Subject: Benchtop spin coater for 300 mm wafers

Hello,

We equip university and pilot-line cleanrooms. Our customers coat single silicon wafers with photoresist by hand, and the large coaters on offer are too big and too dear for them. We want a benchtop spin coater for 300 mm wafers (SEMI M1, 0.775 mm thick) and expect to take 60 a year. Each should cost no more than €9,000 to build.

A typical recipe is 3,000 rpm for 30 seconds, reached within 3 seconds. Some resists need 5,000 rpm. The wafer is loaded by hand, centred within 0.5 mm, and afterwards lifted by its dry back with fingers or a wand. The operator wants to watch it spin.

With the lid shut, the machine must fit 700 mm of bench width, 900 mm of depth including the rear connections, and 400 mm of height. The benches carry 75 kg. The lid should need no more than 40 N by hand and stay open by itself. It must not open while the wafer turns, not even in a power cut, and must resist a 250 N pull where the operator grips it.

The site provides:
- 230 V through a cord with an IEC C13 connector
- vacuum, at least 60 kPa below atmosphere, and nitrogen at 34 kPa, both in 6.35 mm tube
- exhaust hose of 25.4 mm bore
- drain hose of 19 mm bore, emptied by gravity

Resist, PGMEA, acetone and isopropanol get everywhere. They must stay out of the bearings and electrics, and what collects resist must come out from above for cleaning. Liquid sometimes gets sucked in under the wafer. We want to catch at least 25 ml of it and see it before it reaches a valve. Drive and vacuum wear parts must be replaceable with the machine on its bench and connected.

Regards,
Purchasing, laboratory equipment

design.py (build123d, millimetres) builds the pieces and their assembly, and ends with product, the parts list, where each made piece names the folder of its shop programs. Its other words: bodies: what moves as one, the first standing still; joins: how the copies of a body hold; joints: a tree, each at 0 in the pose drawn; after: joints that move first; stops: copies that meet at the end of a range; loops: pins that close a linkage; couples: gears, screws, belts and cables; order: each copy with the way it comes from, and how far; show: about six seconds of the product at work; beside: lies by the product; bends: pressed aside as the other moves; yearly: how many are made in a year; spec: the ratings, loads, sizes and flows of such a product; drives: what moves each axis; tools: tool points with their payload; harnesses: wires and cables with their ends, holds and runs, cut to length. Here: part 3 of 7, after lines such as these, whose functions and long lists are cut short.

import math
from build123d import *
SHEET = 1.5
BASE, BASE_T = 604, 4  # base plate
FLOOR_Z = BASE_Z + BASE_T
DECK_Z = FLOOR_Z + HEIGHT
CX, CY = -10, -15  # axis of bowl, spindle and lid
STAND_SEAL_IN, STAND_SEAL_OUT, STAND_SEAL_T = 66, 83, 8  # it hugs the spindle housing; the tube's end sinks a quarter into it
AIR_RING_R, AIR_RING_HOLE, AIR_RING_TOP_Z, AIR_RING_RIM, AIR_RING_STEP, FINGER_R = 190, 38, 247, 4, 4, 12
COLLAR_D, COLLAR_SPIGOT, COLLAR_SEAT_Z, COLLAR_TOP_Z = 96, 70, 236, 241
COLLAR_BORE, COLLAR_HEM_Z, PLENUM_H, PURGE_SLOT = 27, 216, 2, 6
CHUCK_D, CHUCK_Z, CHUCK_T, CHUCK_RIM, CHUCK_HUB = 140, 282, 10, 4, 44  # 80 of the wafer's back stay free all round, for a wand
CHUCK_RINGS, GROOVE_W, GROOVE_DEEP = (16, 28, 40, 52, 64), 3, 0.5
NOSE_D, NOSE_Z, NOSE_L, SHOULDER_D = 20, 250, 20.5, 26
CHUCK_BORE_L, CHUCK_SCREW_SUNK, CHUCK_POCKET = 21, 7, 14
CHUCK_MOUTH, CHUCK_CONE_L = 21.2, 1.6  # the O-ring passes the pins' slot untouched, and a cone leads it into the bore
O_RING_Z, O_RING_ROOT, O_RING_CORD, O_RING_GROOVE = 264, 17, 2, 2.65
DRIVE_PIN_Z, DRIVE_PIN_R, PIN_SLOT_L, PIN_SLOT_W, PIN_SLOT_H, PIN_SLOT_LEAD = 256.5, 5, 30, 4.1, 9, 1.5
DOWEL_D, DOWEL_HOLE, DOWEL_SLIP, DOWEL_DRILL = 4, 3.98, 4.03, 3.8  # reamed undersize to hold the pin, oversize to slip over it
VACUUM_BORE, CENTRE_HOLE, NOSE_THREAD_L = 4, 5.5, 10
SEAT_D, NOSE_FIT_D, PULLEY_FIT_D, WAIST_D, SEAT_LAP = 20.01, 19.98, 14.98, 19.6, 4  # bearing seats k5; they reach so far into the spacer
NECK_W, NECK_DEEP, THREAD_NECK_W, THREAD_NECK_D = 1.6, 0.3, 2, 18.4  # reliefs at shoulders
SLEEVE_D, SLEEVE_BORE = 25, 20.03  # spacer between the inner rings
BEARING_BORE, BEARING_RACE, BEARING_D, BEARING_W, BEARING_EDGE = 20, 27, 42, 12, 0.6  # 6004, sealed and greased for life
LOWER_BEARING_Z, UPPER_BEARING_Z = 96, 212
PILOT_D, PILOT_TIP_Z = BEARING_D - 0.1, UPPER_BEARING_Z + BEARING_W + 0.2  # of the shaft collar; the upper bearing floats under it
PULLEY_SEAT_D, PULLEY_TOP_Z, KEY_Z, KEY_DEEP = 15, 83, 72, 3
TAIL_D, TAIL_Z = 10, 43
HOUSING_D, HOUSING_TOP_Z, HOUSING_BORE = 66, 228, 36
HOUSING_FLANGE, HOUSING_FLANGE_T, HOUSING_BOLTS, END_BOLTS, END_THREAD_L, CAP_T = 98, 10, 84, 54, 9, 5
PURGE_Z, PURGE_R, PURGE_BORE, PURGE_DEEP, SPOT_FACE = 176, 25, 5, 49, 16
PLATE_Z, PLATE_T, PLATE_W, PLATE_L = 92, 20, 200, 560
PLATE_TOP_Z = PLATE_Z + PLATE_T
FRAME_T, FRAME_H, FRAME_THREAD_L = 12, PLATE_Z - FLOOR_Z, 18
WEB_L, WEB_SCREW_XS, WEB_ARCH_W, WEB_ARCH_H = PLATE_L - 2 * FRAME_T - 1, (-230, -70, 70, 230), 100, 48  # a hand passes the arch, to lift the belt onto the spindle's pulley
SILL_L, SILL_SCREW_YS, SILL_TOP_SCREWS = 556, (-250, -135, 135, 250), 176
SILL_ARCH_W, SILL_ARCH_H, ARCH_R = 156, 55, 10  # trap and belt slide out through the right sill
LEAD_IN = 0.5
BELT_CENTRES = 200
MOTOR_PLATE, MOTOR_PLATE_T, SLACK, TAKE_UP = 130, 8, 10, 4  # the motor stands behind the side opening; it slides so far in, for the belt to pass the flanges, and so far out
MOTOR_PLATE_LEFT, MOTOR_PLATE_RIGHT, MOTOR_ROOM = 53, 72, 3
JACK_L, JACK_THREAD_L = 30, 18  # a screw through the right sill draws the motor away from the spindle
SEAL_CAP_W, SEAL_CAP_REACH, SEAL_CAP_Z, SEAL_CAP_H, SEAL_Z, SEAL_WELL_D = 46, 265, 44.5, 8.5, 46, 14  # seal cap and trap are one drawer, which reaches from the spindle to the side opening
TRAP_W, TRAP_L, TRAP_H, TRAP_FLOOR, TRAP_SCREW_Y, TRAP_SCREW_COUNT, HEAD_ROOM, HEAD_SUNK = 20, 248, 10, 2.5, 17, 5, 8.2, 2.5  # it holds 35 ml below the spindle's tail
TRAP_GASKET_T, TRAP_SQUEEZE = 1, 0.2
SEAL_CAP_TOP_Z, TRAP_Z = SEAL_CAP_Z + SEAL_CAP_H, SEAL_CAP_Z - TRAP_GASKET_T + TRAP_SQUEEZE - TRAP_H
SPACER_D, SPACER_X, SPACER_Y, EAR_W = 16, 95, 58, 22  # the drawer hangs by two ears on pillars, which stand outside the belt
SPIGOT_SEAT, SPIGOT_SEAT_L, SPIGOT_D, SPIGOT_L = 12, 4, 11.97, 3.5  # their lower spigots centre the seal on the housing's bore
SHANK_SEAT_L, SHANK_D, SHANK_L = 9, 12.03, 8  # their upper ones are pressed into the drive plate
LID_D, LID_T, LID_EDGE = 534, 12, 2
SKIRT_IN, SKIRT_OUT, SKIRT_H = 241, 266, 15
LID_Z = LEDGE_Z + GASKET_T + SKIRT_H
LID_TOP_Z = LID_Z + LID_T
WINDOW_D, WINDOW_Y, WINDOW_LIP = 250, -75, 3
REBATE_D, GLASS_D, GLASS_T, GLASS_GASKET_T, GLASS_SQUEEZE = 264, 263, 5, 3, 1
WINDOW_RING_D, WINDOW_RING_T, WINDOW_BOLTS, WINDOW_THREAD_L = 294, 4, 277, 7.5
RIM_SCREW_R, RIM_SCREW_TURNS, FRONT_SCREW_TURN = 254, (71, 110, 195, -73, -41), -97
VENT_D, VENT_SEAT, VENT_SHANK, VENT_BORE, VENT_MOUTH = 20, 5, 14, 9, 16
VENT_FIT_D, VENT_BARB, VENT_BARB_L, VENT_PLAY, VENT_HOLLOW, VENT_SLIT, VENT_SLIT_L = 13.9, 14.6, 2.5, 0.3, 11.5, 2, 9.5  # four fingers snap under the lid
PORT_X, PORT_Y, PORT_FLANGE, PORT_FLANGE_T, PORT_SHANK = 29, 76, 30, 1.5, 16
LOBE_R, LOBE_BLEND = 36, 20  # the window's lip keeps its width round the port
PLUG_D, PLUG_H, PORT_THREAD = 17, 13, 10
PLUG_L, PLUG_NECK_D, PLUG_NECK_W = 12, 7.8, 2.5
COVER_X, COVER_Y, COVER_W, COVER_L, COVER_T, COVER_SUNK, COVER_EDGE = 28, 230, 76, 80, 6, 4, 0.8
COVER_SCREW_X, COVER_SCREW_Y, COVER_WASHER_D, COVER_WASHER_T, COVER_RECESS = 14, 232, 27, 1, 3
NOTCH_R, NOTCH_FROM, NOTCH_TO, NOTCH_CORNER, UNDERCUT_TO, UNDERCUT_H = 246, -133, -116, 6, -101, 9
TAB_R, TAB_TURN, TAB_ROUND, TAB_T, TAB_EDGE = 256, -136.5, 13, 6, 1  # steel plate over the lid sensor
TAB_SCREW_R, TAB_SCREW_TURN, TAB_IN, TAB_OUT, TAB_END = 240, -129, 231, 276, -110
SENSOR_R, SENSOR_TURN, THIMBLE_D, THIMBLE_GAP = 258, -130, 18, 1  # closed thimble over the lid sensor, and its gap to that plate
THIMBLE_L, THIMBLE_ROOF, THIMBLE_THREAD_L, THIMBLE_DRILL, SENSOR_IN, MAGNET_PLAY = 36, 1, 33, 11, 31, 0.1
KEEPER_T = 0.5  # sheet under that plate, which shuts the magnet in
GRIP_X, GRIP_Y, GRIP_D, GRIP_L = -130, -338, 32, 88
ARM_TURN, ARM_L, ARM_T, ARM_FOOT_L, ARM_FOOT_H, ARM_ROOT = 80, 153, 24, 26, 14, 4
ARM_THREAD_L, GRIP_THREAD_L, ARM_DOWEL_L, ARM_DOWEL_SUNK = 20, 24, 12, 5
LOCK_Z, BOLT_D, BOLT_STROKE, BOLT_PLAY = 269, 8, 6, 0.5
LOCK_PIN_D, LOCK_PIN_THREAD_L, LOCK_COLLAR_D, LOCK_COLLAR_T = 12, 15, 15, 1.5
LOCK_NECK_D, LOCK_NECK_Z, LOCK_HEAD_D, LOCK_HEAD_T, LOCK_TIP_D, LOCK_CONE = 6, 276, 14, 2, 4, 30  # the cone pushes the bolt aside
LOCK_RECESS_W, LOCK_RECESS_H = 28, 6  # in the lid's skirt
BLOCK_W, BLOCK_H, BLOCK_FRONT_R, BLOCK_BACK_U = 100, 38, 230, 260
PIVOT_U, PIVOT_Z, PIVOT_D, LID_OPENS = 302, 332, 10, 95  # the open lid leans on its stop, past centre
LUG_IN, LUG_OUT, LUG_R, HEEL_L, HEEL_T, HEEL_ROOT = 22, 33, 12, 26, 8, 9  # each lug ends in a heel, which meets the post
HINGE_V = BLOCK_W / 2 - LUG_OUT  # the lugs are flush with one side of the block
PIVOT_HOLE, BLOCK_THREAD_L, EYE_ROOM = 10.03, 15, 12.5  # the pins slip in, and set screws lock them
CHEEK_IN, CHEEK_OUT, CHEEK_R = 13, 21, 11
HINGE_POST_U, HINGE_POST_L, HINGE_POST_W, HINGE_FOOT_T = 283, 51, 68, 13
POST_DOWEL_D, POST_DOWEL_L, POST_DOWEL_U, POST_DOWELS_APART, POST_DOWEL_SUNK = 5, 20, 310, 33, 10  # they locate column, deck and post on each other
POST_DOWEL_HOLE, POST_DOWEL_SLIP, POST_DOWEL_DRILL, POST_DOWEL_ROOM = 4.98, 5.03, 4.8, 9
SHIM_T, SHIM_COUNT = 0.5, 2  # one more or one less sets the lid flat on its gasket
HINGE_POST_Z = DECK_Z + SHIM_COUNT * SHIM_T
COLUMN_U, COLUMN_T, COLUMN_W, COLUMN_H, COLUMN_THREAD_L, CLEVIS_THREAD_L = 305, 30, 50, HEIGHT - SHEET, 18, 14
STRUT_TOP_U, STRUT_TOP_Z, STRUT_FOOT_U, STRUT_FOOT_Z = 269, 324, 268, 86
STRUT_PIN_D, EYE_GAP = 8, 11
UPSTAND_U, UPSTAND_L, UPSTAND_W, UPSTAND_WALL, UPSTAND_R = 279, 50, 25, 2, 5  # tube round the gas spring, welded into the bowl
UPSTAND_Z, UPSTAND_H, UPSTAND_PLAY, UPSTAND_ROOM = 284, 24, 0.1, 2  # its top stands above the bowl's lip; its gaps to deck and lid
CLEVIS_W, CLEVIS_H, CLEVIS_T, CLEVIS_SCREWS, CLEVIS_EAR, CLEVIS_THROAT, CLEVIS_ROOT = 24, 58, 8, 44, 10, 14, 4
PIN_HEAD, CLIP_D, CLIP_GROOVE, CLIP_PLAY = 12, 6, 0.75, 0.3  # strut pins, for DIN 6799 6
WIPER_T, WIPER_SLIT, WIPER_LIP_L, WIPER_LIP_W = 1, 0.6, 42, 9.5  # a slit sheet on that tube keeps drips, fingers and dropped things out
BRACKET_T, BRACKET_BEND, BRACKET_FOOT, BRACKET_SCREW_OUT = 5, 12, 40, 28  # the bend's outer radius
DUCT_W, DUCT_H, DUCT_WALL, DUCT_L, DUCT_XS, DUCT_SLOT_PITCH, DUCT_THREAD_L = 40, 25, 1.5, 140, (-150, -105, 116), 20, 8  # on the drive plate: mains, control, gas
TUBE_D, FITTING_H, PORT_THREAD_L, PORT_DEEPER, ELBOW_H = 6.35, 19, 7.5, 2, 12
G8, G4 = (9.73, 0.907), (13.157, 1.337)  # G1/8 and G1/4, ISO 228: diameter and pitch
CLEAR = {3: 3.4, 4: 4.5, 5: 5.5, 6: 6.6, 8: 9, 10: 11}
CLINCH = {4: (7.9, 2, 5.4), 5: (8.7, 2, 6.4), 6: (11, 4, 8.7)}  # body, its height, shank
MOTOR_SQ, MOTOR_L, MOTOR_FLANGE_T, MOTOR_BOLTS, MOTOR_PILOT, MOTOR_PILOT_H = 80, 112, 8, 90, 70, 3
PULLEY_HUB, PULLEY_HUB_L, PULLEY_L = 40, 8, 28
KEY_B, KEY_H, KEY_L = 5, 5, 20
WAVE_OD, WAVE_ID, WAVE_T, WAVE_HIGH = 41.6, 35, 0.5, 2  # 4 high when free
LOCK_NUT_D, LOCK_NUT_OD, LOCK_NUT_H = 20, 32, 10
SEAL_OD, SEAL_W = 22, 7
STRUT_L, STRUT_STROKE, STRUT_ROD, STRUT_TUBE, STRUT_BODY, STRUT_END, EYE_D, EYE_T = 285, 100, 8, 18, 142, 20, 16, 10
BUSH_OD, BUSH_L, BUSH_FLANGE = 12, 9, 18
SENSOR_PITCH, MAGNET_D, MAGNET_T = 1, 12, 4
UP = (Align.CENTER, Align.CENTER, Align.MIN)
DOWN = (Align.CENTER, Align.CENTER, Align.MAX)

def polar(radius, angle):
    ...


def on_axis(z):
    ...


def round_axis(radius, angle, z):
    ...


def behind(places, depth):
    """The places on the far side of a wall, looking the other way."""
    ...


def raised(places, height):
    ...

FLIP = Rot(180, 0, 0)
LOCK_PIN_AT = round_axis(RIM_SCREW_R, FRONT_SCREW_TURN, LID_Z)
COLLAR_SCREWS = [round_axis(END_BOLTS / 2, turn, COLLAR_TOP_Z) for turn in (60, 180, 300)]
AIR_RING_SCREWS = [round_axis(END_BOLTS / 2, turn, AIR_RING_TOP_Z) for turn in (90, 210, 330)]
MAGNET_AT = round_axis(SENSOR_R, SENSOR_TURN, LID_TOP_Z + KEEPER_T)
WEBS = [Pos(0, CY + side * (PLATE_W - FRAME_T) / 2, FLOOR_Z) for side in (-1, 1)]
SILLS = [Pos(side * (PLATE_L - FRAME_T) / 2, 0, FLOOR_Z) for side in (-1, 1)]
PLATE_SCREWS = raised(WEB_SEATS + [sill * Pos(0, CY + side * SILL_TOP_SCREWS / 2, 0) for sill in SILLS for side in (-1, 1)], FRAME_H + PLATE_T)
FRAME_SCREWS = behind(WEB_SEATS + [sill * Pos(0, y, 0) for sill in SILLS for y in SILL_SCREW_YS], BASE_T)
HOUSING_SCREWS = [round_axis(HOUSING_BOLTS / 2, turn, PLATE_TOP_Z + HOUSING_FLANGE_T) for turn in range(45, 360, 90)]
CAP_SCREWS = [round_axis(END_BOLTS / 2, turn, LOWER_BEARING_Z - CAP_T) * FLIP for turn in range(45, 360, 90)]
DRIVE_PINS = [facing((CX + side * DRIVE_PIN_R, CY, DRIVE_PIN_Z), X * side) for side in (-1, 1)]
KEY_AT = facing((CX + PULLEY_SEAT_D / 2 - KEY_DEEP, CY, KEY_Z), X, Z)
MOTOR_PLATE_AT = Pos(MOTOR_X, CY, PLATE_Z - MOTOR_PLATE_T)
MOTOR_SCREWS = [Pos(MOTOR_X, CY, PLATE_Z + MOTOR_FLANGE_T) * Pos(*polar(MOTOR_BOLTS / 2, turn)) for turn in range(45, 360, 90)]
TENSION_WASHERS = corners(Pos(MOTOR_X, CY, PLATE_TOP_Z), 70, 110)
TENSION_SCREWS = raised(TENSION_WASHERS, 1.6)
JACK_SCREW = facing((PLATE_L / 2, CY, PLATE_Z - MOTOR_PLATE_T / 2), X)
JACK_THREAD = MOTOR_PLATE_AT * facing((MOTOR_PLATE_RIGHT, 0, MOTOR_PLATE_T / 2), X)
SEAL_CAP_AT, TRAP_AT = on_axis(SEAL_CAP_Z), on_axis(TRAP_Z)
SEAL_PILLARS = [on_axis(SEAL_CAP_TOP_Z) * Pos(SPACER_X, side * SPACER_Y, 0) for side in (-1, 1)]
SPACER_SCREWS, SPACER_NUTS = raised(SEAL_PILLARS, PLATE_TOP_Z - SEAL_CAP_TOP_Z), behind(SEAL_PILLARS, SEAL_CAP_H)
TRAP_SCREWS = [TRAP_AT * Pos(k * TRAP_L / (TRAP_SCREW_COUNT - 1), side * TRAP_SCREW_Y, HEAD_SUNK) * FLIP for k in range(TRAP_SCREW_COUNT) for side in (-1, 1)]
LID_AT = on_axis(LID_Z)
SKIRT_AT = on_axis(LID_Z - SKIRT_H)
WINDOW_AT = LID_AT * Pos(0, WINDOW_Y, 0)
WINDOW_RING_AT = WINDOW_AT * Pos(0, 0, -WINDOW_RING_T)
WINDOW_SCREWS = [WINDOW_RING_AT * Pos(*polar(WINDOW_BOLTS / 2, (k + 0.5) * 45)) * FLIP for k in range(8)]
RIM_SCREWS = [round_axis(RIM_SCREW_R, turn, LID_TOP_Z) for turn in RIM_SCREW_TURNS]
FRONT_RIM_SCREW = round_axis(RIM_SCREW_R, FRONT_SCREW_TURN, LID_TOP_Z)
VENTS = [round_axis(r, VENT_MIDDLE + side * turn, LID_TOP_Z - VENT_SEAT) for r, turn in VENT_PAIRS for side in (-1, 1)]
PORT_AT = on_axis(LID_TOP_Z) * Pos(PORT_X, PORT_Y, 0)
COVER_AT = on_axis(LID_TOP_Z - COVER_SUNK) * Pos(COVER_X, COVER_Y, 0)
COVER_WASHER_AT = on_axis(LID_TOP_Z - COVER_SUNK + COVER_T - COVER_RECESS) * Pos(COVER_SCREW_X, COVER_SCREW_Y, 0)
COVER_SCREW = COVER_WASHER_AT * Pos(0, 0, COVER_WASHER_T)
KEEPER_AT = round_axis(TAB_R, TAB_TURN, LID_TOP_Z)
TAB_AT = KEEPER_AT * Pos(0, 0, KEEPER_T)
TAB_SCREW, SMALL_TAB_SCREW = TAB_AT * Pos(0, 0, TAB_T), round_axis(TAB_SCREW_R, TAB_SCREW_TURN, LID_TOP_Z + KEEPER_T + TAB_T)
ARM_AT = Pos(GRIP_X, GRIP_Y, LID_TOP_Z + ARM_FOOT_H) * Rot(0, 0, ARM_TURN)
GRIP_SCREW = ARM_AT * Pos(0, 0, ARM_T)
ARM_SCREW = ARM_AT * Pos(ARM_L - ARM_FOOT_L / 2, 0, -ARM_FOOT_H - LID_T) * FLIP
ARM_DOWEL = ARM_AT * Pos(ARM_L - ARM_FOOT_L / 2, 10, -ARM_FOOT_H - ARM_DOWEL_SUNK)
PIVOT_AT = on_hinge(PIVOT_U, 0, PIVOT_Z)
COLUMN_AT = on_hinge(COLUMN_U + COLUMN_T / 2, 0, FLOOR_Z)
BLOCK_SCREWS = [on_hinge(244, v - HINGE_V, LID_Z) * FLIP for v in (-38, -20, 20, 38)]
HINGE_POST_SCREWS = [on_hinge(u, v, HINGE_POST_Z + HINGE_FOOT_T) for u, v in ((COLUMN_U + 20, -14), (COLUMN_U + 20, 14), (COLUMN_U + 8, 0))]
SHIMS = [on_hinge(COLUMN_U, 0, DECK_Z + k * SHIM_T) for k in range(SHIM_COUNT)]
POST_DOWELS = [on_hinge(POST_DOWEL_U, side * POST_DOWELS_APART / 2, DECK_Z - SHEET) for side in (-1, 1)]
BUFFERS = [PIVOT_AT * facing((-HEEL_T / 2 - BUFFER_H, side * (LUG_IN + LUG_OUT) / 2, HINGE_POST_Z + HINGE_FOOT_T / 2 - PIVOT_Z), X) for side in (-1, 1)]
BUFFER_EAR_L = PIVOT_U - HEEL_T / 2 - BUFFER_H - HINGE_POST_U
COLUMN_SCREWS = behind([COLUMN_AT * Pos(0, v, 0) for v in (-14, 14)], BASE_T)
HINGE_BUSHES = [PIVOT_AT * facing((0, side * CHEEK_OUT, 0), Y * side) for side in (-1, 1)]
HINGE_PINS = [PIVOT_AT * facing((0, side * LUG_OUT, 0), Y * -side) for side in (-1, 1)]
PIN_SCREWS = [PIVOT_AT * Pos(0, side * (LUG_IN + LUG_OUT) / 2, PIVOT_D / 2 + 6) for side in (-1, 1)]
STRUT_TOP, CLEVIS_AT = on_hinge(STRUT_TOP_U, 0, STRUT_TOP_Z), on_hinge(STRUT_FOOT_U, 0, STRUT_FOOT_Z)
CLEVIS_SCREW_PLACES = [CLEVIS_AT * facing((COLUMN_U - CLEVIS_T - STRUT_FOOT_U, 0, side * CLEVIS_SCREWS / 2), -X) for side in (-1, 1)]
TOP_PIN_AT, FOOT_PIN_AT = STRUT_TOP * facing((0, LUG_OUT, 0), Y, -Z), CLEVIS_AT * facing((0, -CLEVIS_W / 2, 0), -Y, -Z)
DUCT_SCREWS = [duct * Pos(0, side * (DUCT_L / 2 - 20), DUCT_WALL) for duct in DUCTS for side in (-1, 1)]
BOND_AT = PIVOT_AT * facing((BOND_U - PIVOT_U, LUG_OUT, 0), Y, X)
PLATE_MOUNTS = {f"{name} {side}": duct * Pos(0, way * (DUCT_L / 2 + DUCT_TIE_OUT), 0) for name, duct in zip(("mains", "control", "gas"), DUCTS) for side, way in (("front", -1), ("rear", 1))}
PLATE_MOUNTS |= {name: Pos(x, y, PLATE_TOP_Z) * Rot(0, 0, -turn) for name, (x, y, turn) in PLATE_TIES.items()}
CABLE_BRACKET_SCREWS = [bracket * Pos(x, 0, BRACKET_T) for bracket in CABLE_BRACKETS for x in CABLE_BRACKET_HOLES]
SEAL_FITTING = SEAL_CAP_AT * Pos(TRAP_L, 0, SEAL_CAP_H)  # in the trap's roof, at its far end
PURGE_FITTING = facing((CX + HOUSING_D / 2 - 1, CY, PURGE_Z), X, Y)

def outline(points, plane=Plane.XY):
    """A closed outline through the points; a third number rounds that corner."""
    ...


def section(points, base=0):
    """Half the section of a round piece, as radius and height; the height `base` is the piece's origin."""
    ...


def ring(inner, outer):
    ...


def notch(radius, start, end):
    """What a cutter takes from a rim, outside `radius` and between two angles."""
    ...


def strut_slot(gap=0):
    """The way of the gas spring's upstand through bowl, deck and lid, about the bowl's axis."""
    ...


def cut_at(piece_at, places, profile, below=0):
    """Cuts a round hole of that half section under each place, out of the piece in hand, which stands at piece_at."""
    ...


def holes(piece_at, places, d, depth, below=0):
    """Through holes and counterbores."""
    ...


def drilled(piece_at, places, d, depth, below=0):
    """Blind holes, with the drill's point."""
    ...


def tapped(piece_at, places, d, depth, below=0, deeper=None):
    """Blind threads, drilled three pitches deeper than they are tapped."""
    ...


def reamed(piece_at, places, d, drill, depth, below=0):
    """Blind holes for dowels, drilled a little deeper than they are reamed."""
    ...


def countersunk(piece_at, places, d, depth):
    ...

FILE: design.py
def make_shaft_collar():
    """Roof over stand tube and bearings; the purge gas leaves it along the shaft."""
    at, bore, skirt, seat, roof = on_axis(HOUSING_TOP_Z), COLLAR_BORE / 2, STAND_SEAL_OUT / 2, HOUSING_TOP_Z, HOUSING_TOP_Z + PLENUM_H
    pilot, tip = PILOT_D / 2, PILOT_TIP_Z
    with BuildPart() as collar:
        revolve(section([(bore, roof), (HOUSING_BORE / 2, roof), (HOUSING_BORE / 2, tip), (pilot, tip), (pilot, seat), (skirt, seat), (skirt, COLLAR_HEM_Z), (COLLAR_D / 2, COLLAR_HEM_Z),
                         (COLLAR_D / 2, COLLAR_SEAT_Z, 1), (COLLAR_SPIGOT / 2, COLLAR_SEAT_Z), (COLLAR_SPIGOT / 2, COLLAR_TOP_Z, 1), (bore + 4, COLLAR_TOP_Z), (bore + 2, NOSE_Z - 2),
                         (bore, NOSE_Z - 2)], seat), axis=Axis.Z)
        with BuildSketch(Plane.XY.offset(PLENUM_H)):  # from the purge drilling to the shaft
            with Locations((PURGE_R - 5, 0)):
                SlotCenterToCenter(10, PURGE_SLOT)
        extrude(amount=tip - roof, mode=Mode.SUBTRACT)
        countersunk(at, COLLAR_SCREWS, 4, COLLAR_TOP_Z - seat)
        holes(at, AIR_RING_SCREWS, CLEAR[4], AIR_RING_TOP_Z - seat)
    return collar.part


# ================================================================ spindle and drive
def neck(d, low, width=NECK_W, root=None):
    """The corners of a groove in a shaft of that diameter, going up from the height `low`."""
    root = root or d - 2 * NECK_DEEP
    return [(d / 2, low), (root / 2, low), (root / 2, low + width), (d / 2, low + width)]


def make_spindle():
    at, bore, seat, waist, nose, nut = on_axis(TAIL_Z), VACUUM_BORE / 2, SEAT_D / 2, WAIST_D / 2, NOSE_FIT_D / 2, LOCK_NUT_D / 2
    top, shoulder, pulley, lower = NOSE_Z + NOSE_L, UPPER_BEARING_Z + BEARING_W, PULLEY_TOP_Z - PULLEY_L, LOWER_BEARING_Z + BEARING_W + SEAT_LAP
    tail = [(bore, TAIL_Z + (CENTRE_HOLE / 2 - bore) * math.sqrt(3)), (CENTRE_HOLE / 2, TAIL_Z), (TAIL_D / 2 - 0.8, TAIL_Z), (TAIL_D / 2, TAIL_Z + 2),  # the vacuum seal runs here
            *neck(TAIL_D, pulley - NECK_W)[:3], (PULLEY_FIT_D / 2 - LEAD_IN, pulley), (PULLEY_FIT_D / 2, pulley + LEAD_IN), *neck(PULLEY_FIT_D, PULLEY_TOP_Z - NECK_W)[:3]]
    middle = [(nut - 0.8, PULLEY_TOP_Z), (nut, PULLEY_TOP_Z + 0.8), *neck(LOCK_NUT_D, LOWER_BEARING_Z, THREAD_NECK_W, THREAD_NECK_D)[:3],  # M20 x 1
              (seat, LOWER_BEARING_Z + THREAD_NECK_W), (seat, lower), (waist, lower + 1), (waist, UPPER_BEARING_Z - SEAT_LAP - 1), (seat, UPPER_BEARING_Z - SEAT_LAP),
              *neck(SEAT_D, shoulder - NECK_W)[:3], (SHOULDER_D / 2, shoulder), (SHOULDER_D / 2, NOSE_Z)]
    head = [*neck(NOSE_FIT_D, NOSE_Z)[1:], *neck(NOSE_FIT_D, O_RING_Z - O_RING_GROOVE / 2, O_RING_GROOVE, O_RING_ROOT), (nose, top - 2), (nose - 0.8, top), (bore, top)]
    with BuildPart() as spindle:
        revolve(section(tail + middle + head, TAIL_Z), axis=Axis.Z)
        tapped(at, [on_axis(top)], 6, NOSE_THREAD_L)
        reamed(at, raised(DRIVE_PINS, NOSE_D / 2 - DRIVE_PIN_R), DOWEL_HOLE, DOWEL_DRILL, NOSE_D / 2 - DRIVE_PIN_R)
        with BuildSketch(Plane(at.inverse() * KEY_AT)):
            SlotOverall(KEY_L, KEY_B)  # DIN 6885
        extrude(amount=KEY_H, mode=Mode.SUBTRACT)
    return spindle.part


def make_bearing_spacer():
    with BuildPart() as spacer:
        extrude(ring(SLEEVE_BORE, SLEEVE_D), amount=UPPER_BEARING_Z - LOWER_BEARING_Z - BEARING_W)
        chamfer(spacer.edges().filter_by(GeomType.CIRCLE), 0.3)
    return spacer.part


def make_spindle_housing():
    at, r, seat, bore, rim = on_axis(LOWER_BEARING_Z), HOUSING_D / 2 - 0.02, BEARING_D / 2, HOUSING_BORE / 2, HOUSING_FLANGE / 2
    low, top, flange, spring = LOWER_BEARING_Z, HOUSING_TOP_Z, PLATE_TOP_Z + HOUSING_FLANGE_T, UPPER_BEARING_Z - WAVE_HIGH
    with BuildPart() as housing:
        revolve(section([(seat, low + LEAD_IN), (seat + LEAD_IN, low), (r - 1, low), (r, low + 1), (r, PLATE_TOP_Z), (rim - LEAD_IN, PLATE_TOP_Z), (rim, PLATE_TOP_Z + LEAD_IN),
                         (rim, flange - LEAD_IN), (rim - LEAD_IN, flange), (r, flange, 2), (r, top - LEAD_IN), (r - LEAD_IN, top), (seat + LEAD_IN, top), (seat, top - LEAD_IN),
                         (seat, spring), (bore, spring), (bore, low + BEARING_W), (seat, low + BEARING_W)], low), axis=Axis.Z)
        holes(at, HOUSING_SCREWS, CLEAR[6], HOUSING_FLANGE_T)
        tapped(at, CAP_SCREWS, 4, END_THREAD_L, below=CAP_T)
        tapped(at, COLLAR_SCREWS, 4, END_THREAD_L, below=COLLAR_TOP_Z - top)
        tapped(at, AIR_RING_SCREWS, 4, END_THREAD_L, below=AIR_RING_TOP_Z - top)
        holes(at, [PURGE_FITTING], SPOT_FACE, 2, below=-2)
        tapped(at, [PURGE_FITTING], G8[0], PORT_THREAD_L, deeper=PORT_DEEPER)
        drilled(at, [round_axis(PURGE_R, 0, top)], PURGE_BORE, PURGE_DEEP)
    return housing.part


def make_bearing_cap():
    with BuildPart() as cap:
        extrude(ring(HOUSING_BORE, HOUSING_D - 1), amount=CAP_T)
        countersunk(on_axis(LOWER_BEARING_Z - CAP_T), CAP_SCREWS, 4, CAP_T)
    return cap.part


def make_chuck():
    """Its top holds a 300 mm wafer by the middle, far from the wet edge; ring grooves and four spokes spread the vacuum."""
    at, r, hub, roof, mouth, cone = on_axis(NOSE_Z), CHUCK_D / 2, CHUCK_HUB / 2, NOSE_Z + CHUCK_BORE_L, CHUCK_MOUTH / 2, NOSE_Z + PIN_SLOT_H
    with BuildPart() as chuck:
        revolve(section([(CLEAR[6] / 2, roof), (NOSE_D / 2, roof), (NOSE_D / 2, cone + CHUCK_CONE_L), (mouth, cone), (mouth, NOSE_Z + LEAD_IN), (mouth + LEAD_IN, NOSE_Z),
                         (hub, NOSE_Z, 1), (hub, CHUCK_Z - CHUCK_T, 6), (r, CHUCK_Z - CHUCK_RIM, 1), (r, CHUCK_Z, 0.5), (CLEAR[6] / 2, CHUCK_Z)], NOSE_Z), axis=Axis.Z)
        holes(at, [on_axis(CHUCK_Z)], CHUCK_POCKET, CHUCK_SCREW_SUNK)
        with BuildSketch(Plane.XY.offset(CHUCK_Z - NOSE_Z)):
            for radius in CHUCK_RINGS:
                add(ring(2 * radius - GROOVE_W, 2 * radius + GROOVE_W))
            for turn in (0, 90):
                SlotCenterToCenter(2 * CHUCK_RINGS[-1] - 1, GROOVE_W, rotation=turn)
        extrude(amount=-GROOVE_DEEP, mode=Mode.SUBTRACT)
        with BuildSketch():  # for the drive pins
            SlotOverall(PIN_SLOT_L, PIN_SLOT_W)
        extrude(amount=PIN_SLOT_H, mode=Mode.SUBTRACT)
        with BuildSketch():  # its lead-in
            SlotOverall(PIN_SLOT_L + 2 * PIN_SLOT_LEAD, PIN_SLOT_W + 2 * PIN_SLOT_LEAD)
        extrude(amount=PIN_SLOT_LEAD, taper=45, mode=Mode.SUBTRACT)
    return chuck.part


def make_drive_plate():
    at, shift = on_axis(PLATE_Z), (TAKE_UP - SLACK) / 2
    with BuildPart() as plate:
        with BuildSketch():
            with Locations((-CX, 0)):
                RectangleRounded(PLATE_L, PLATE_W, 10)
            Circle(HOUSING_D / 2, mode=Mode.SUBTRACT)
            with Locations((BELT_CENTRES + shift, 0)):
                RectangleRounded(MOTOR_SQ + SLACK + TAKE_UP + 2 * MOTOR_ROOM, MOTOR_SQ + 2 * MOTOR_ROOM, 8, mode=Mode.SUBTRACT)
            with Locations(*[(place.position.X - CX + shift, place.position.Y - CY) for place in TENSION_SCREWS]):
                SlotCenterToCenter(SLACK + TAKE_UP, CLEAR[6], mode=Mode.SUBTRACT)
        extrude(amount=PLATE_T)
        chamfer(plate.edges().group_by(Axis.Z)[-1].sort_by_distance((0, 0, PLATE_T))[0], LEAD_IN)
        holes(at, PLATE_SCREWS + SPACER_SCREWS, CLEAR[6], PLATE_T)
        holes(at, HOUSING_SCREWS, 6, PLATE_T, below=HOUSING_FLANGE_T)  # tapped through
        holes(at, behind(SPACER_SCREWS, PLATE_T), SPIGOT_SEAT, SHANK_SEAT_L)
        tapped(at, DUCT_SCREWS, 4, DUCT_THREAD_L, below=DUCT_WALL)
        tapped(at, PLATE_MOUNTS.values(), 4, DUCT_THREAD_L)
        tapped(at, CABLE_BRACKET_SCREWS, 4, DUCT_THREAD_L, below=BRACKET_T)
    return plate.part


def frame_screws(bar_at, screws):
    """Those of the screws that go into the web or sill which stands there."""
    return [screw for screw in screws if min(abs(offset) for offset in tuple((bar_at.inverse() * screw).position)[:2]) < 0.01]


def make_drive_web():
    with BuildPart() as web:
        with BuildSketch(Plane.XZ):
            Rectangle(WEB_L, FRAME_H, align=(Align.CENTER, Align.MIN))
            RectangleRounded(WEB_ARCH_W, 2 * WEB_ARCH_H, ARCH_R, mode=Mode.SUBTRACT)
        extrude(amount=FRAME_T / 2, both=True)
        tapped(WEBS[0], frame_screws(WEBS[0], PLATE_SCREWS), 6, FRAME_THREAD_L, below=PLATE_T)
        tapped(WEBS[0], frame_screws(WEBS[0], FRAME_SCREWS), 6, FRAME_THREAD_L, below=BASE_T)
    return web.part


def make_sill():
    with BuildPart() as sill:
        Box(FRAME_T, SILL_L, FRAME_H, align=UP)
        tapped(SILLS[0], frame_screws(SILLS[0], PLATE_SCREWS), 6, FRAME_THREAD_L, below=PLATE_T)
        tapped(SILLS[0], frame_screws(SILLS[0], FRAME_SCREWS), 6, FRAME_THREAD_L, below=BASE_T)
    return sill.part


def make_arched_sill():
    with BuildPart() as sill:
        add(make_sill())
        with BuildSketch(Plane.YZ):
            with Locations((CY, 0)):
                RectangleRounded(SILL_ARCH_W, 2 * SILL_ARCH_H, ARCH_R)
        extrude(amount=FRAME_T, both=True, mode=Mode.SUBTRACT)
        holes(SILLS[1], [JACK_SCREW], CLEAR[4], FRAME_T)
    return sill.part


def make_motor_plate():
    """It hangs under the drive plate, on four screws that are set from above."""
    with BuildPart() as plate:
        with BuildSketch():
            with Locations((-MOTOR_PLATE_LEFT, 0)):
                RectangleRounded(MOTOR_PLATE_LEFT + MOTOR_PLATE_RIGHT, MOTOR_PLATE, 8, align=(Align.MIN, Align.CENTER))
            Circle(MOTOR_PILOT / 2, mode=Mode.SUBTRACT)
        extrude(amount=MOTOR_PLATE_T)
        holes(MOTOR_PLATE_AT, MOTOR_SCREWS, 6, MOTOR_PLATE_T, below=MOTOR_FLANGE_T)  # tapped through
        holes(MOTOR_PLATE_AT, TENSION_WASHERS, 6, MOTOR_PLATE_T, below=PLATE_T)  # tapped through
        tapped(MOTOR_PLATE_AT, [JACK_THREAD], 4, JACK_THREAD_L)
    return plate.part


def drawer_outline():
    """Of seal cap, gasket and trap: round about the spindle, and square toward the side opening."""
    half = SEAL_CAP_W / 2
    with BuildSketch() as plan:
        Circle(half)
        add(outline([(0, -half), (SEAL_CAP_REACH, -half, 6), (SEAL_CAP_REACH, half, 6), (0, half)]))
    return plan.sketch


def trap_room():
    with BuildSketch() as room:
        with Locations((TRAP_L / 2, 0)):
            SlotCenterToCenter(TRAP_L, TRAP_W)
    return room.sketch


def make_seal_cap():
    """The trap's roof. It stands still round the spindle's tail; two screws draw it up onto the spigots of its pillars."""
    with BuildPart() as cap:
        with BuildSketch() as plan:
            add(drawer_outline())
            with Locations((SPACER_X, 0)):
                SlotCenterToCenter(2 * SPACER_Y, EAR_W, rotation=90)
            fillet(plan.vertices().sort_by_distance((SPACER_X, 0, 0))[:4], 8)
        extrude(amount=SEAL_CAP_H)
        cut_at(SEAL_CAP_AT, [on_axis(0)], [(0, SEAL_CAP_TOP_Z), (SEAL_OD / 2 + LEAD_IN, SEAL_CAP_TOP_Z), (SEAL_OD / 2, SEAL_CAP_TOP_Z - LEAD_IN), (SEAL_OD / 2, SEAL_Z),
                                           (SEAL_WELL_D / 2, SEAL_Z), (SEAL_WELL_D / 2, SEAL_CAP_Z), (0, SEAL_CAP_Z)])
        holes(SEAL_CAP_AT, [SEAL_FITTING], G8[0], SEAL_CAP_H)  # tapped through
        holes(SEAL_CAP_AT, TRAP_SCREWS, 4, SEAL_CAP_H, below=SEAL_CAP_Z - TRAP_Z - HEAD_SUNK)  # tapped through
        holes(SEAL_CAP_AT, SEAL_PILLARS, SPIGOT_SEAT, SPIGOT_SEAT_L)
        holes(SEAL_CAP_AT, SEAL_PILLARS, CLINCH[6][2], SEAL_CAP_H)
    return cap.part


def make_trap_bowl():
    """A translucent trough at the vacuum line's lowest point: what is drawn in at the chuck drips off the spindle's tail into it, below the seal."""
    with BuildPart() as bowl:
        extrude(drawer_outline(), amount=TRAP_H)
        with BuildSketch(Plane.XY.offset(TRAP_FLOOR)):
            add(trap_room())
        extrude(amount=TRAP_H, mode=Mode.SUBTRACT)
        holes(TRAP_AT, TRAP_SCREWS, HEAD_ROOM, HEAD_SUNK, below=-HEAD_SUNK)
        holes(TRAP_AT, TRAP_SCREWS, CLEAR[4], TRAP_H)
    return bowl.part


def make_trap_gasket():
    with BuildPart() as gasket:
        with BuildSketch():
            add(drawer_outline())
            add(trap_room(), mode=Mode.SUBTRACT)
        extrude(amount=TRAP_GASKET_T)
        holes(TRAP_AT, TRAP_SCREWS, CLEAR[4], 2 * HEAD_SUNK, below=-HEAD_SUNK)
    return gasket.part


def make_seal_pillar():
    """It is pressed into the drive plate, and stays there when the drawer is let down."""
    r, spigot, shank, bore, top = SPACER_D / 2, SPIGOT_D / 2, SHANK_D / 2, CLEAR[6] / 2, PLATE_Z - SEAL_CAP_TOP_Z
    with BuildPart() as pillar:
        revolve(section([(bore, -SPIGOT_L), (spigot - 2 * LEAD_IN, -SPIGOT_L), (spigot, 2 * LEAD_IN - SPIGOT_L), (spigot, 0), (r, 0), (r, top), (shank, top), (shank, top + SHANK_L - 2 * LEAD_IN),
                         (shank - LEAD_IN, top + SHANK_L), (bore, top + SHANK_L)]), axis=Axis.Z)
    return pillar.part


# ================================================================ lid
def window_opening():
    """Round, but for a lobe about the dispense port."""
    with BuildSketch() as opening:
        with Locations((0, WINDOW_Y)):
            Circle(WINDOW_D / 2)
        with Locations((PORT_X, PORT_Y)):
            Circle(LOBE_R, mode=Mode.SUBTRACT)
        fillet(opening.vertices().sort_by_distance((PORT_X, PORT_Y, 0))[:2], LOBE_BLEND)
    return opening.sketch


def make_lid():
    with BuildPart() as lid:
        Cylinder(LID_D / 2, LID_T, align=UP)
        extrude(window_opening(), amount=LID_T, mode=Mode.SUBTRACT)
        fillet(lid.edges().group_by(Axis.Z)[-1], LID_EDGE)
        with Locations((0, WINDOW_Y, 0)):
            Cylinder(REBATE_D / 2, LID_T - WINDOW_LIP, align=UP, mode=Mode.SUBTRACT)
        extrude(notch(NOTCH_R, NOTCH_FROM, NOTCH_TO), amount=LID_T, mode=Mode.SUBTRACT)
        extrude(notch(NOTCH_R, NOTCH_FROM, UNDERCUT_TO), amount=UNDERCUT_H, mode=Mode.SUBTRACT)
        extrude(strut_slot(UPSTAND_ROOM), amount=LID_T, mode=Mode.SUBTRACT)
        with BuildSketch(Plane.XY.offset(LID_T)):  # the cover's pocket, open to the rim
            with Locations((COVER_X, COVER_Y + 10)):
                RectangleRounded(COVER_W + 1, COVER_L + 21, 6.5)
        extrude(amount=-COVER_SUNK, mode=Mode.SUBTRACT)
        holes(LID_AT, VENTS, VENT_D, VENT_SEAT, below=-VENT_SEAT)
        holes(LID_AT, VENTS, VENT_SHANK, LID_T)
        holes(LID_AT, [PORT_AT], PORT_SHANK, LID_T)
        countersunk(LID_AT, RIM_SCREWS + BLOCK_SCREWS, 6, LID_T)
        countersunk(LID_AT, [FRONT_RIM_SCREW, ARM_SCREW], 8, LID_T)
        holes(LID_AT, [TAB_SCREW], 8, KEEPER_T + TAB_T + LID_T)  # tapped through
        holes(LID_AT, [SMALL_TAB_SCREW, COVER_SCREW], 6, KEEPER_T + TAB_T + LID_T)  # tapped through
        tapped(LID_AT, WINDOW_SCREWS, 4, WINDOW_THREAD_L, below=WINDOW_RING_T)
        reamed(LID_AT, [ARM_DOWEL], DOWEL_HOLE, DOWEL_DRILL, ARM_DOWEL_SUNK, below=-ARM_DOWEL_SUNK)
    return lid.part

def make_lid_skirt():
    with BuildPart() as skirt:
        with BuildSketch():
            add(ring(2 * SKIRT_IN, 2 * SKIRT_OUT))
            add(notch(NOTCH_R, NOTCH_FROM, 2 * SENSOR_TURN - NOTCH_FROM), mode=Mode.SUBTRACT)
            add(strut_slot(UPSTAND_ROOM), mode=Mode.SUBTRACT)
        extrude(amount=SKIRT_H)
        holes(SKIRT_AT, RIM_SCREWS, 6, SKIRT_H, below=LID_T)  # tapped through
        with BuildSketch():  # over the lock's socket
            with Locations(Rot(0, 0, FRONT_SCREW_TURN) * Pos(RIM_SCREW_R, 0)):
                Rectangle(2 * LOCK_RECESS_W, LOCK_RECESS_W)
        extrude(amount=LOCK_RECESS_H, mode=Mode.SUBTRACT)
        holes(SKIRT_AT, [LOCK_PIN_AT], LOCK_PIN_D + 0.5, SKIRT_H)
    return skirt.part


def make_lock_pin():
    """The front rim screw holds it under the lid; its collar carries the skirt, and the lock's bolt lies over its head."""
    r, collar, neck, head, tip = LOCK_PIN_D / 2, LOCK_COLLAR_D / 2, LOCK_NECK_D / 2, LOCK_HEAD_D / 2, LOCK_TIP_D / 2
    seat, catch = LID_Z - SKIRT_H + LOCK_RECESS_H, LOCK_Z - BOLT_D / 2 - BOLT_PLAY
    end = catch - LOCK_HEAD_T - (head - tip) / math.tan(math.radians(LOCK_CONE))
    with BuildPart() as pin:
        revolve(section([(0, end), (tip, end), (head, catch - LOCK_HEAD_T), (head, catch), (neck, catch), (neck, LOCK_NECK_Z), (r, LOCK_NECK_Z), (r, seat - LOCK_COLLAR_T),
                         (collar, seat - LOCK_COLLAR_T), (collar, seat), (r, seat), (r, LID_Z), (0, LID_Z)], LID_Z), axis=Axis.Z)
        tapped(LOCK_PIN_AT, [LOCK_PIN_AT], 8, LOCK_PIN_THREAD_L)
    return pin.part


def make_window():
    with BuildPart() as glass:
        Cylinder(GLASS_D / 2, GLASS_T, align=UP)
    return glass.part


def make_window_gasket():
    with BuildPart() as gasket:
        extrude(ring(WINDOW_D, REBATE_D - 1), amount=GLASS_GASKET_T)
    return gasket.part


def make_window_ring():
    with BuildPart() as clamp:
        with BuildSketch() as plan:
            Circle(WINDOW_RING_D / 2)
            with Locations(*[tuple((WINDOW_AT.inverse() * vent).position)[:2] for vent in VENTS]):
                Circle(VENT_SHANK / 2 + 1, mode=Mode.SUBTRACT)  # round the nearest vent
            fillet(plan.vertices().filter_by(lambda corner: corner.Y < -1), 3)
            Circle(WINDOW_D / 2, mode=Mode.SUBTRACT)
        extrude(amount=WINDOW_RING_T)
        countersunk(WINDOW_RING_AT, WINDOW_SCREWS, 4, WINDOW_RING_T)
    return clamp.part


def make_vent_bush():
    top, shank, barb, catch = VENT_SEAT - 0.5, VENT_FIT_D / 2, VENT_BARB / 2, VENT_SEAT - LID_T - VENT_PLAY
    end = catch - VENT_BARB_L
    with BuildPart() as bush:
        revolve(section([(VENT_HOLLOW / 2, end), (shank - 0.2, end), (barb, catch - 0.5), (barb, catch), (shank, catch), (shank, 0), (VENT_D / 2 - 0.1, 0), (VENT_D / 2 - 0.1, top),
                         (VENT_MOUTH / 2, top), (VENT_BORE / 2, top - (VENT_MOUTH - VENT_BORE) / 2), (VENT_BORE / 2, -VENT_PLAY), (VENT_HOLLOW / 2, -VENT_PLAY)]), axis=Axis.Z)
        with BuildSketch(Plane.XY.offset(end)):
            for turn in (0, 90):
                Rectangle(VENT_D, VENT_SLIT, rotation=turn)
        extrude(amount=VENT_SLIT_L, mode=Mode.SUBTRACT)
    return bush.part


def make_port_bush():
    shank, bore = PORT_SHANK / 2 + 0.015, PORT_THREAD / 2
    with BuildPart() as bush:  # tapped through; a knurl on the shank takes the plug's torque
        revolve(section([(bore, -LID_T), (shank - 0.4, -LID_T), (shank, 1 - LID_T), (shank, 0), (PORT_FLANGE / 2, 0), (PORT_FLANGE / 2, PORT_FLANGE_T, 1), (bore, PORT_FLANGE_T)]), axis=Axis.Z)
    return bush.part


def make_port_plug():
    screw, neck = PORT_THREAD / 2, PLUG_NECK_D / 2
    with BuildPart() as plug:  # threaded below the neck, knurled above it
        revolve(section([(0, -PLUG_L), (screw - 1, -PLUG_L), (screw, 1 - PLUG_L), (screw, -PLUG_NECK_W), (neck, -PLUG_NECK_W), (neck, 0), (PLUG_D / 2, 0), (PLUG_D / 2, PLUG_H, 1.5),
                         (0, PLUG_H)]), axis=Axis.Z)
    return plug.part


def make_nozzle_cover():
    """It blanks the seat of a dispense arm, which is not fitted."""
    with BuildPart() as cover:
        with BuildSketch():
            RectangleRounded(COVER_W, COVER_L, 6)
        extrude(amount=COVER_T)
        chamfer(cover.edges().group_by(Axis.Z)[-1], COVER_EDGE)
        holes(COVER_AT, [COVER_WASHER_AT], COVER_WASHER_D, COVER_RECESS, below=-COVER_RECESS)
        holes(COVER_AT, [COVER_WASHER_AT], CLEAR[6], COVER_T)
    return cover.part


def make_cover_washer():
    with BuildPart() as washer:
        extrude(ring(CLEAR[6], COVER_WASHER_D - 1), amount=COVER_WASHER_T)
    return washer.part


def tab_outline():
    x, y = polar(TAB_R, TAB_TURN)
    with BuildSketch() as plan:
        Circle(TAB_ROUND)
        with Locations((-x, -y)):
            with Locations(polar(TAB_IN + 8, TAB_SCREW_TURN), polar(TAB_IN + 8, TAB_END - 2), polar(LID_D / 2 - 8, TAB_END - 2), polar(TAB_OUT - 8, (NOTCH_FROM + TAB_END) / 2)):
                Circle(8)
        make_hull()
    return plan.sketch


def make_sensor_plate():
    """It bridges the notch in the lid's rim; its coded magnet tells the sensor below that the lid is shut."""
    with BuildPart() as plate:
        extrude(tab_outline(), amount=TAB_T)
        fillet(plate.edges().group_by(Axis.Z)[-1], TAB_EDGE)
        holes(TAB_AT, [MAGNET_AT * FLIP], MAGNET_D + MAGNET_PLAY, MAGNET_T + MAGNET_PLAY)
        countersunk(TAB_AT, [TAB_SCREW], 8, TAB_T)
        countersunk(TAB_AT, [SMALL_TAB_SCREW], 6, TAB_T)
    return plate.part


def make_magnet_keeper():
    """Both screws of the sensor plate clamp it to the lid, so the magnet cannot leave its pocket."""
    with BuildPart() as keeper:
        extrude(tab_outline(), amount=KEEPER_T)
        holes(KEEPER_AT, [TAB_SCREW], CLEAR[8], KEEPER_T, below=TAB_T)
        holes(KEEPER_AT, [SMALL_TAB_SCREW], CLEAR[6], KEEPER_T, below=TAB_T)
    return keeper.part


def make_handle_arm():
    r, foot = GRIP_D / 2, ARM_L - ARM_FOOT_L
    with BuildPart() as arm:
        with BuildSketch(Plane.XY.offset(-ARM_FOOT_H)):
            Circle(r)
            add(outline([(0, -r), (ARM_L, -r, 10), (ARM_L, r, 10), (0, r)]))
        extrude(amount=ARM_FOOT_H + ARM_T)
        fillet(arm.edges().group_by(Axis.Z)[-1], LID_EDGE)
        extrude(outline([(-GRIP_D, 0), (foot, 0, ARM_ROOT), (foot, -ARM_FOOT_H), (-GRIP_D, -ARM_FOOT_H)], Plane.XZ), amount=GRIP_D, both=True, mode=Mode.SUBTRACT)
        countersunk(ARM_AT, [GRIP_SCREW], 10, ARM_T)
        tapped(ARM_AT, [ARM_SCREW], 8, ARM_THREAD_L, below=LID_T)
        reamed(ARM_AT, [ARM_DOWEL * FLIP], DOWEL_SLIP, DOWEL_DRILL, ARM_DOWEL_L - ARM_DOWEL_SUNK + 1, below=ARM_DOWEL_SUNK)
    return arm.part


def make_grip():
    with BuildPart() as grip:  # flush with the arm's round end
        Cylinder(GRIP_D / 2, GRIP_L, align=DOWN)
        fillet(grip.edges().sort_by(Axis.Z)[0], LID_EDGE)
        tapped(ARM_AT, [GRIP_SCREW], 10, GRIP_THREAD_L, below=ARM_T)
    return grip.part


# ================================================================ hinge
def make_hinge_block():
    """Its origin is on the hinge's axis, with x pointing away from the lid."""
    back, low, pin, inner = BLOCK_BACK_U - PIVOT_U, LID_TOP_Z - PIVOT_Z, STRUT_TOP_U - PIVOT_U, LUG_IN + 0.1
    root, tip, crown = [tuple(Vector(side * HEEL_T / 2, -down).rotate(Axis.Z, LID_OPENS))[:2] for side, down in ((-1, 0), (-1, HEEL_L), (1, HEEL_L))]  # it points down when the lid is open
    with BuildPart() as block:
        with BuildSketch(Plane.XY.offset(low)) as plan:
            with Locations((back, -HINGE_V)):
                Rectangle(BLOCK_W, BLOCK_W, align=(Align.MAX, Align.CENTER))
            with Locations((-PIVOT_U, -HINGE_V)):
                Circle(BLOCK_FRONT_R, mode=Mode.SUBTRACT)
            fillet(plan.vertices(), 3)
        extrude(amount=BLOCK_H)
        fillet(block.edges().group_by(Axis.Z)[-1], LID_EDGE)
        with BuildPart():  # the lugs
            with BuildSketch(Plane.XZ) as side:
                Circle(LUG_R)
                add(outline([(back - 3, low), (pin + 11, low), (pin + 17, -LUG_R, LUG_R), (0, -LUG_R), root, (*tip, 1), (*crown, 3), (5, LUG_R, LUG_R), (back - 3, LUG_R)]))
                fillet(side.vertices().sort_by_distance((LUG_R, -HEEL_T / 2, 0))[0], HEEL_ROOT)
            extrude(amount=BLOCK_W / 2, both=True)
            extrude(outline([(back - 3, -LUG_OUT - 6), (back, -LUG_OUT - 6), (back, -LUG_OUT, 3), (2 * HEEL_L, -LUG_OUT), (2 * HEEL_L, -inner), (pin + 10, -inner, 8), (pin + 10, inner, 8),
                             (2 * HEEL_L, inner), (2 * HEEL_L, LUG_OUT), (back - 3, LUG_OUT)]), amount=BLOCK_H, both=True, mode=Mode.INTERSECT)
        with BuildSketch(Plane.XY.offset(low)):  # for the spring's eye
            with Locations((pin + EYE_ROOM / 2, 0)):
                SlotOverall(3 * EYE_ROOM, EYE_GAP)
        extrude(amount=EYE_ROOM - low, mode=Mode.SUBTRACT)
        holes(PIVOT_AT, HINGE_PINS[:1], PIVOT_HOLE, 2 * LUG_OUT, below=-2 * LUG_OUT)
        holes(PIVOT_AT, [TOP_PIN_AT], STRUT_PIN_D, 2 * LUG_OUT)
        holes(PIVOT_AT, PIN_SCREWS, 4, LUG_R, below=PIVOT_D / 2 + 6 - LUG_R)  # tapped, for the screws that lock the pins
        tapped(PIVOT_AT, BLOCK_SCREWS, 6, BLOCK_THREAD_L, below=LID_T)
        holes(PIVOT_AT, [BOND_AT], 5, LUG_OUT)  # tapped through one lug, for the earth wire
    return block.part


def make_hinge_post():
    low, front, way = HINGE_POST_Z - PIVOT_Z, HINGE_POST_U - PIVOT_U, COLUMN_U - PIVOT_U
    with BuildPart() as post:
        with BuildSketch(Plane.XY.offset(low)):
            with Locations((front + HINGE_POST_L / 2, 0)):
                RectangleRounded(HINGE_POST_L, HINGE_POST_W, 2)
            with Locations(*[(front + BUFFER_EAR_L, side * (CHEEK_OUT + HINGE_POST_W / 2)) for side in (-1, 1)]):  # the heels swing down here, against the buffers on the two ears that are left
                Rectangle(HINGE_POST_L, HINGE_POST_W, align=(Align.MIN, Align.CENTER), mode=Mode.SUBTRACT)
        extrude(amount=HINGE_FOOT_T)
        with BuildSketch(Plane.XZ):
            Circle(CHEEK_R)
            Rectangle(2 * CHEEK_R, -low, align=(Align.CENTER, Align.MAX))
        extrude(amount=CHEEK_OUT, both=True)
        with Locations((0, 0, low + HINGE_FOOT_T)):
            Box(HINGE_POST_L, 2 * CHEEK_IN, BLOCK_H, align=UP, mode=Mode.SUBTRACT)
        extrude(outline([(2 * front, -CHEEK_IN), (way, -CHEEK_IN, 6), (way, CHEEK_IN, 6), (2 * front, CHEEK_IN)]), amount=low, mode=Mode.SUBTRACT)  # round the upstand
        holes(PIVOT_AT, HINGE_BUSHES, BUSH_OD, CHEEK_OUT)
        holes(PIVOT_AT, HINGE_POST_SCREWS, CLEAR[6], HINGE_FOOT_T)
        holes(PIVOT_AT, BUFFERS, 4, BUFFER_EAR_L)  # tapped through
        reamed(PIVOT_AT, behind(POST_DOWELS, 0), POST_DOWEL_SLIP, POST_DOWEL_DRILL, POST_DOWEL_ROOM, below=HINGE_POST_Z - DECK_Z + SHEET)
    return post.part


def make_hinge_shim():
    with BuildPart() as shim:
        with BuildSketch():
            RectangleRounded(HINGE_POST_U + HINGE_POST_L - COLUMN_U, 2 * CHEEK_OUT, 2, align=(Align.MIN, Align.CENTER))
        extrude(amount=SHIM_T)
        holes(SHIMS[0], HINGE_POST_SCREWS, CLEAR[6], 2 * HINGE_FOOT_T)
        holes(SHIMS[0], POST_DOWELS, CLEAR[5], SHIM_T, below=-SHEET - SHIM_T)
    return shim.part


def make_column():
    """It takes the loads of hinge and gas spring down to the base."""
    with BuildPart() as column:
        Box(COLUMN_T, COLUMN_W, COLUMN_H, align=UP)
        tapped(COLUMN_AT, HINGE_POST_SCREWS, 6, COLUMN_THREAD_L, below=HINGE_POST_SCREWS[0].position.Z - FLOOR_Z - COLUMN_H)
        reamed(COLUMN_AT, POST_DOWELS, POST_DOWEL_HOLE, POST_DOWEL_DRILL, POST_DOWEL_SUNK)
        tapped(COLUMN_AT, COLUMN_SCREWS, 8, COLUMN_THREAD_L, below=BASE_T)
        tapped(COLUMN_AT, CLEVIS_SCREW_PLACES, 6, CLEVIS_THREAD_L, below=CLEVIS_T)
    return column.part


def make_strut_clevis():
    back, eye = COLUMN_U - STRUT_FOOT_U, EYE_GAP / 2
    half = [(0, CLEVIS_EAR), (back - CLEVIS_T, CLEVIS_EAR, 6), (back - CLEVIS_T, CLEVIS_H / 2), (back, CLEVIS_H / 2)]
    with BuildPart() as clevis:
        with BuildSketch(Plane.XZ):
            Circle(CLEVIS_EAR)
            add(outline([(x, -z, *corner) for x, z, *corner in half] + half[::-1]))
            Circle(STRUT_PIN_D / 2, mode=Mode.SUBTRACT)
        extrude(amount=CLEVIS_W / 2, both=True)
        extrude(outline([(-back, -eye), (CLEVIS_THROAT, -eye, CLEVIS_ROOT), (CLEVIS_THROAT, eye, CLEVIS_ROOT), (-back, eye)]), amount=CLEVIS_H, both=True, mode=Mode.SUBTRACT)
        holes(CLEVIS_AT, CLEVIS_SCREW_PLACES, CLEAR[6], CLEVIS_T)
    return clevis.part


def make_slot_wiper():
    """Its two lips close round the gas spring's eye; the spring's tube folds them aside as the lid opens."""
    with BuildPart() as pad:
        with BuildSketch():
            RectangleRounded(UPSTAND_L, UPSTAND_W, UPSTAND_R)
            Rectangle(WIPER_LIP_L, WIPER_SLIT, mode=Mode.SUBTRACT)
            with GridLocations(WIPER_LIP_L, 1, 2, 1):
                Rectangle(WIPER_SLIT, 2 * WIPER_LIP_W, mode=Mode.SUBTRACT)
            with Locations((STRUT_TOP_U - UPSTAND_U, 0)):
                RectangleRounded(EYE_D - 2, EYE_T, 0.5, mode=Mode.SUBTRACT)
        extrude(amount=WIPER_T)
    return pad.part


def strut_pin(grip):
    """A headed pin with a groove for a DIN 6799 clip; its head bears on z = 0."""
    r, head, groove = STRUT_PIN_D / 2 - 0.02, PIN_HEAD / 2, -grip - CLIP_PLAY
    with BuildPart() as pin:
        revolve(section([(0, 2), (head - 0.5, 2), (head, 1.5), (head, 0), (r, 0), (r, groove), (CLIP_D / 2, groove), (CLIP_D / 2, groove - CLIP_GROOVE), (r, groove - CLIP_GROOVE),
                         (r, groove - 2.5), (r - 0.5, groove - 3), (0, groove - 3)]), axis=Axis.Z)
    return pin.part


def make_top_strut_pin():
    return strut_pin(2 * LUG_OUT)


def make_foot_strut_pin():
    return strut_pin(CLEVIS_W)
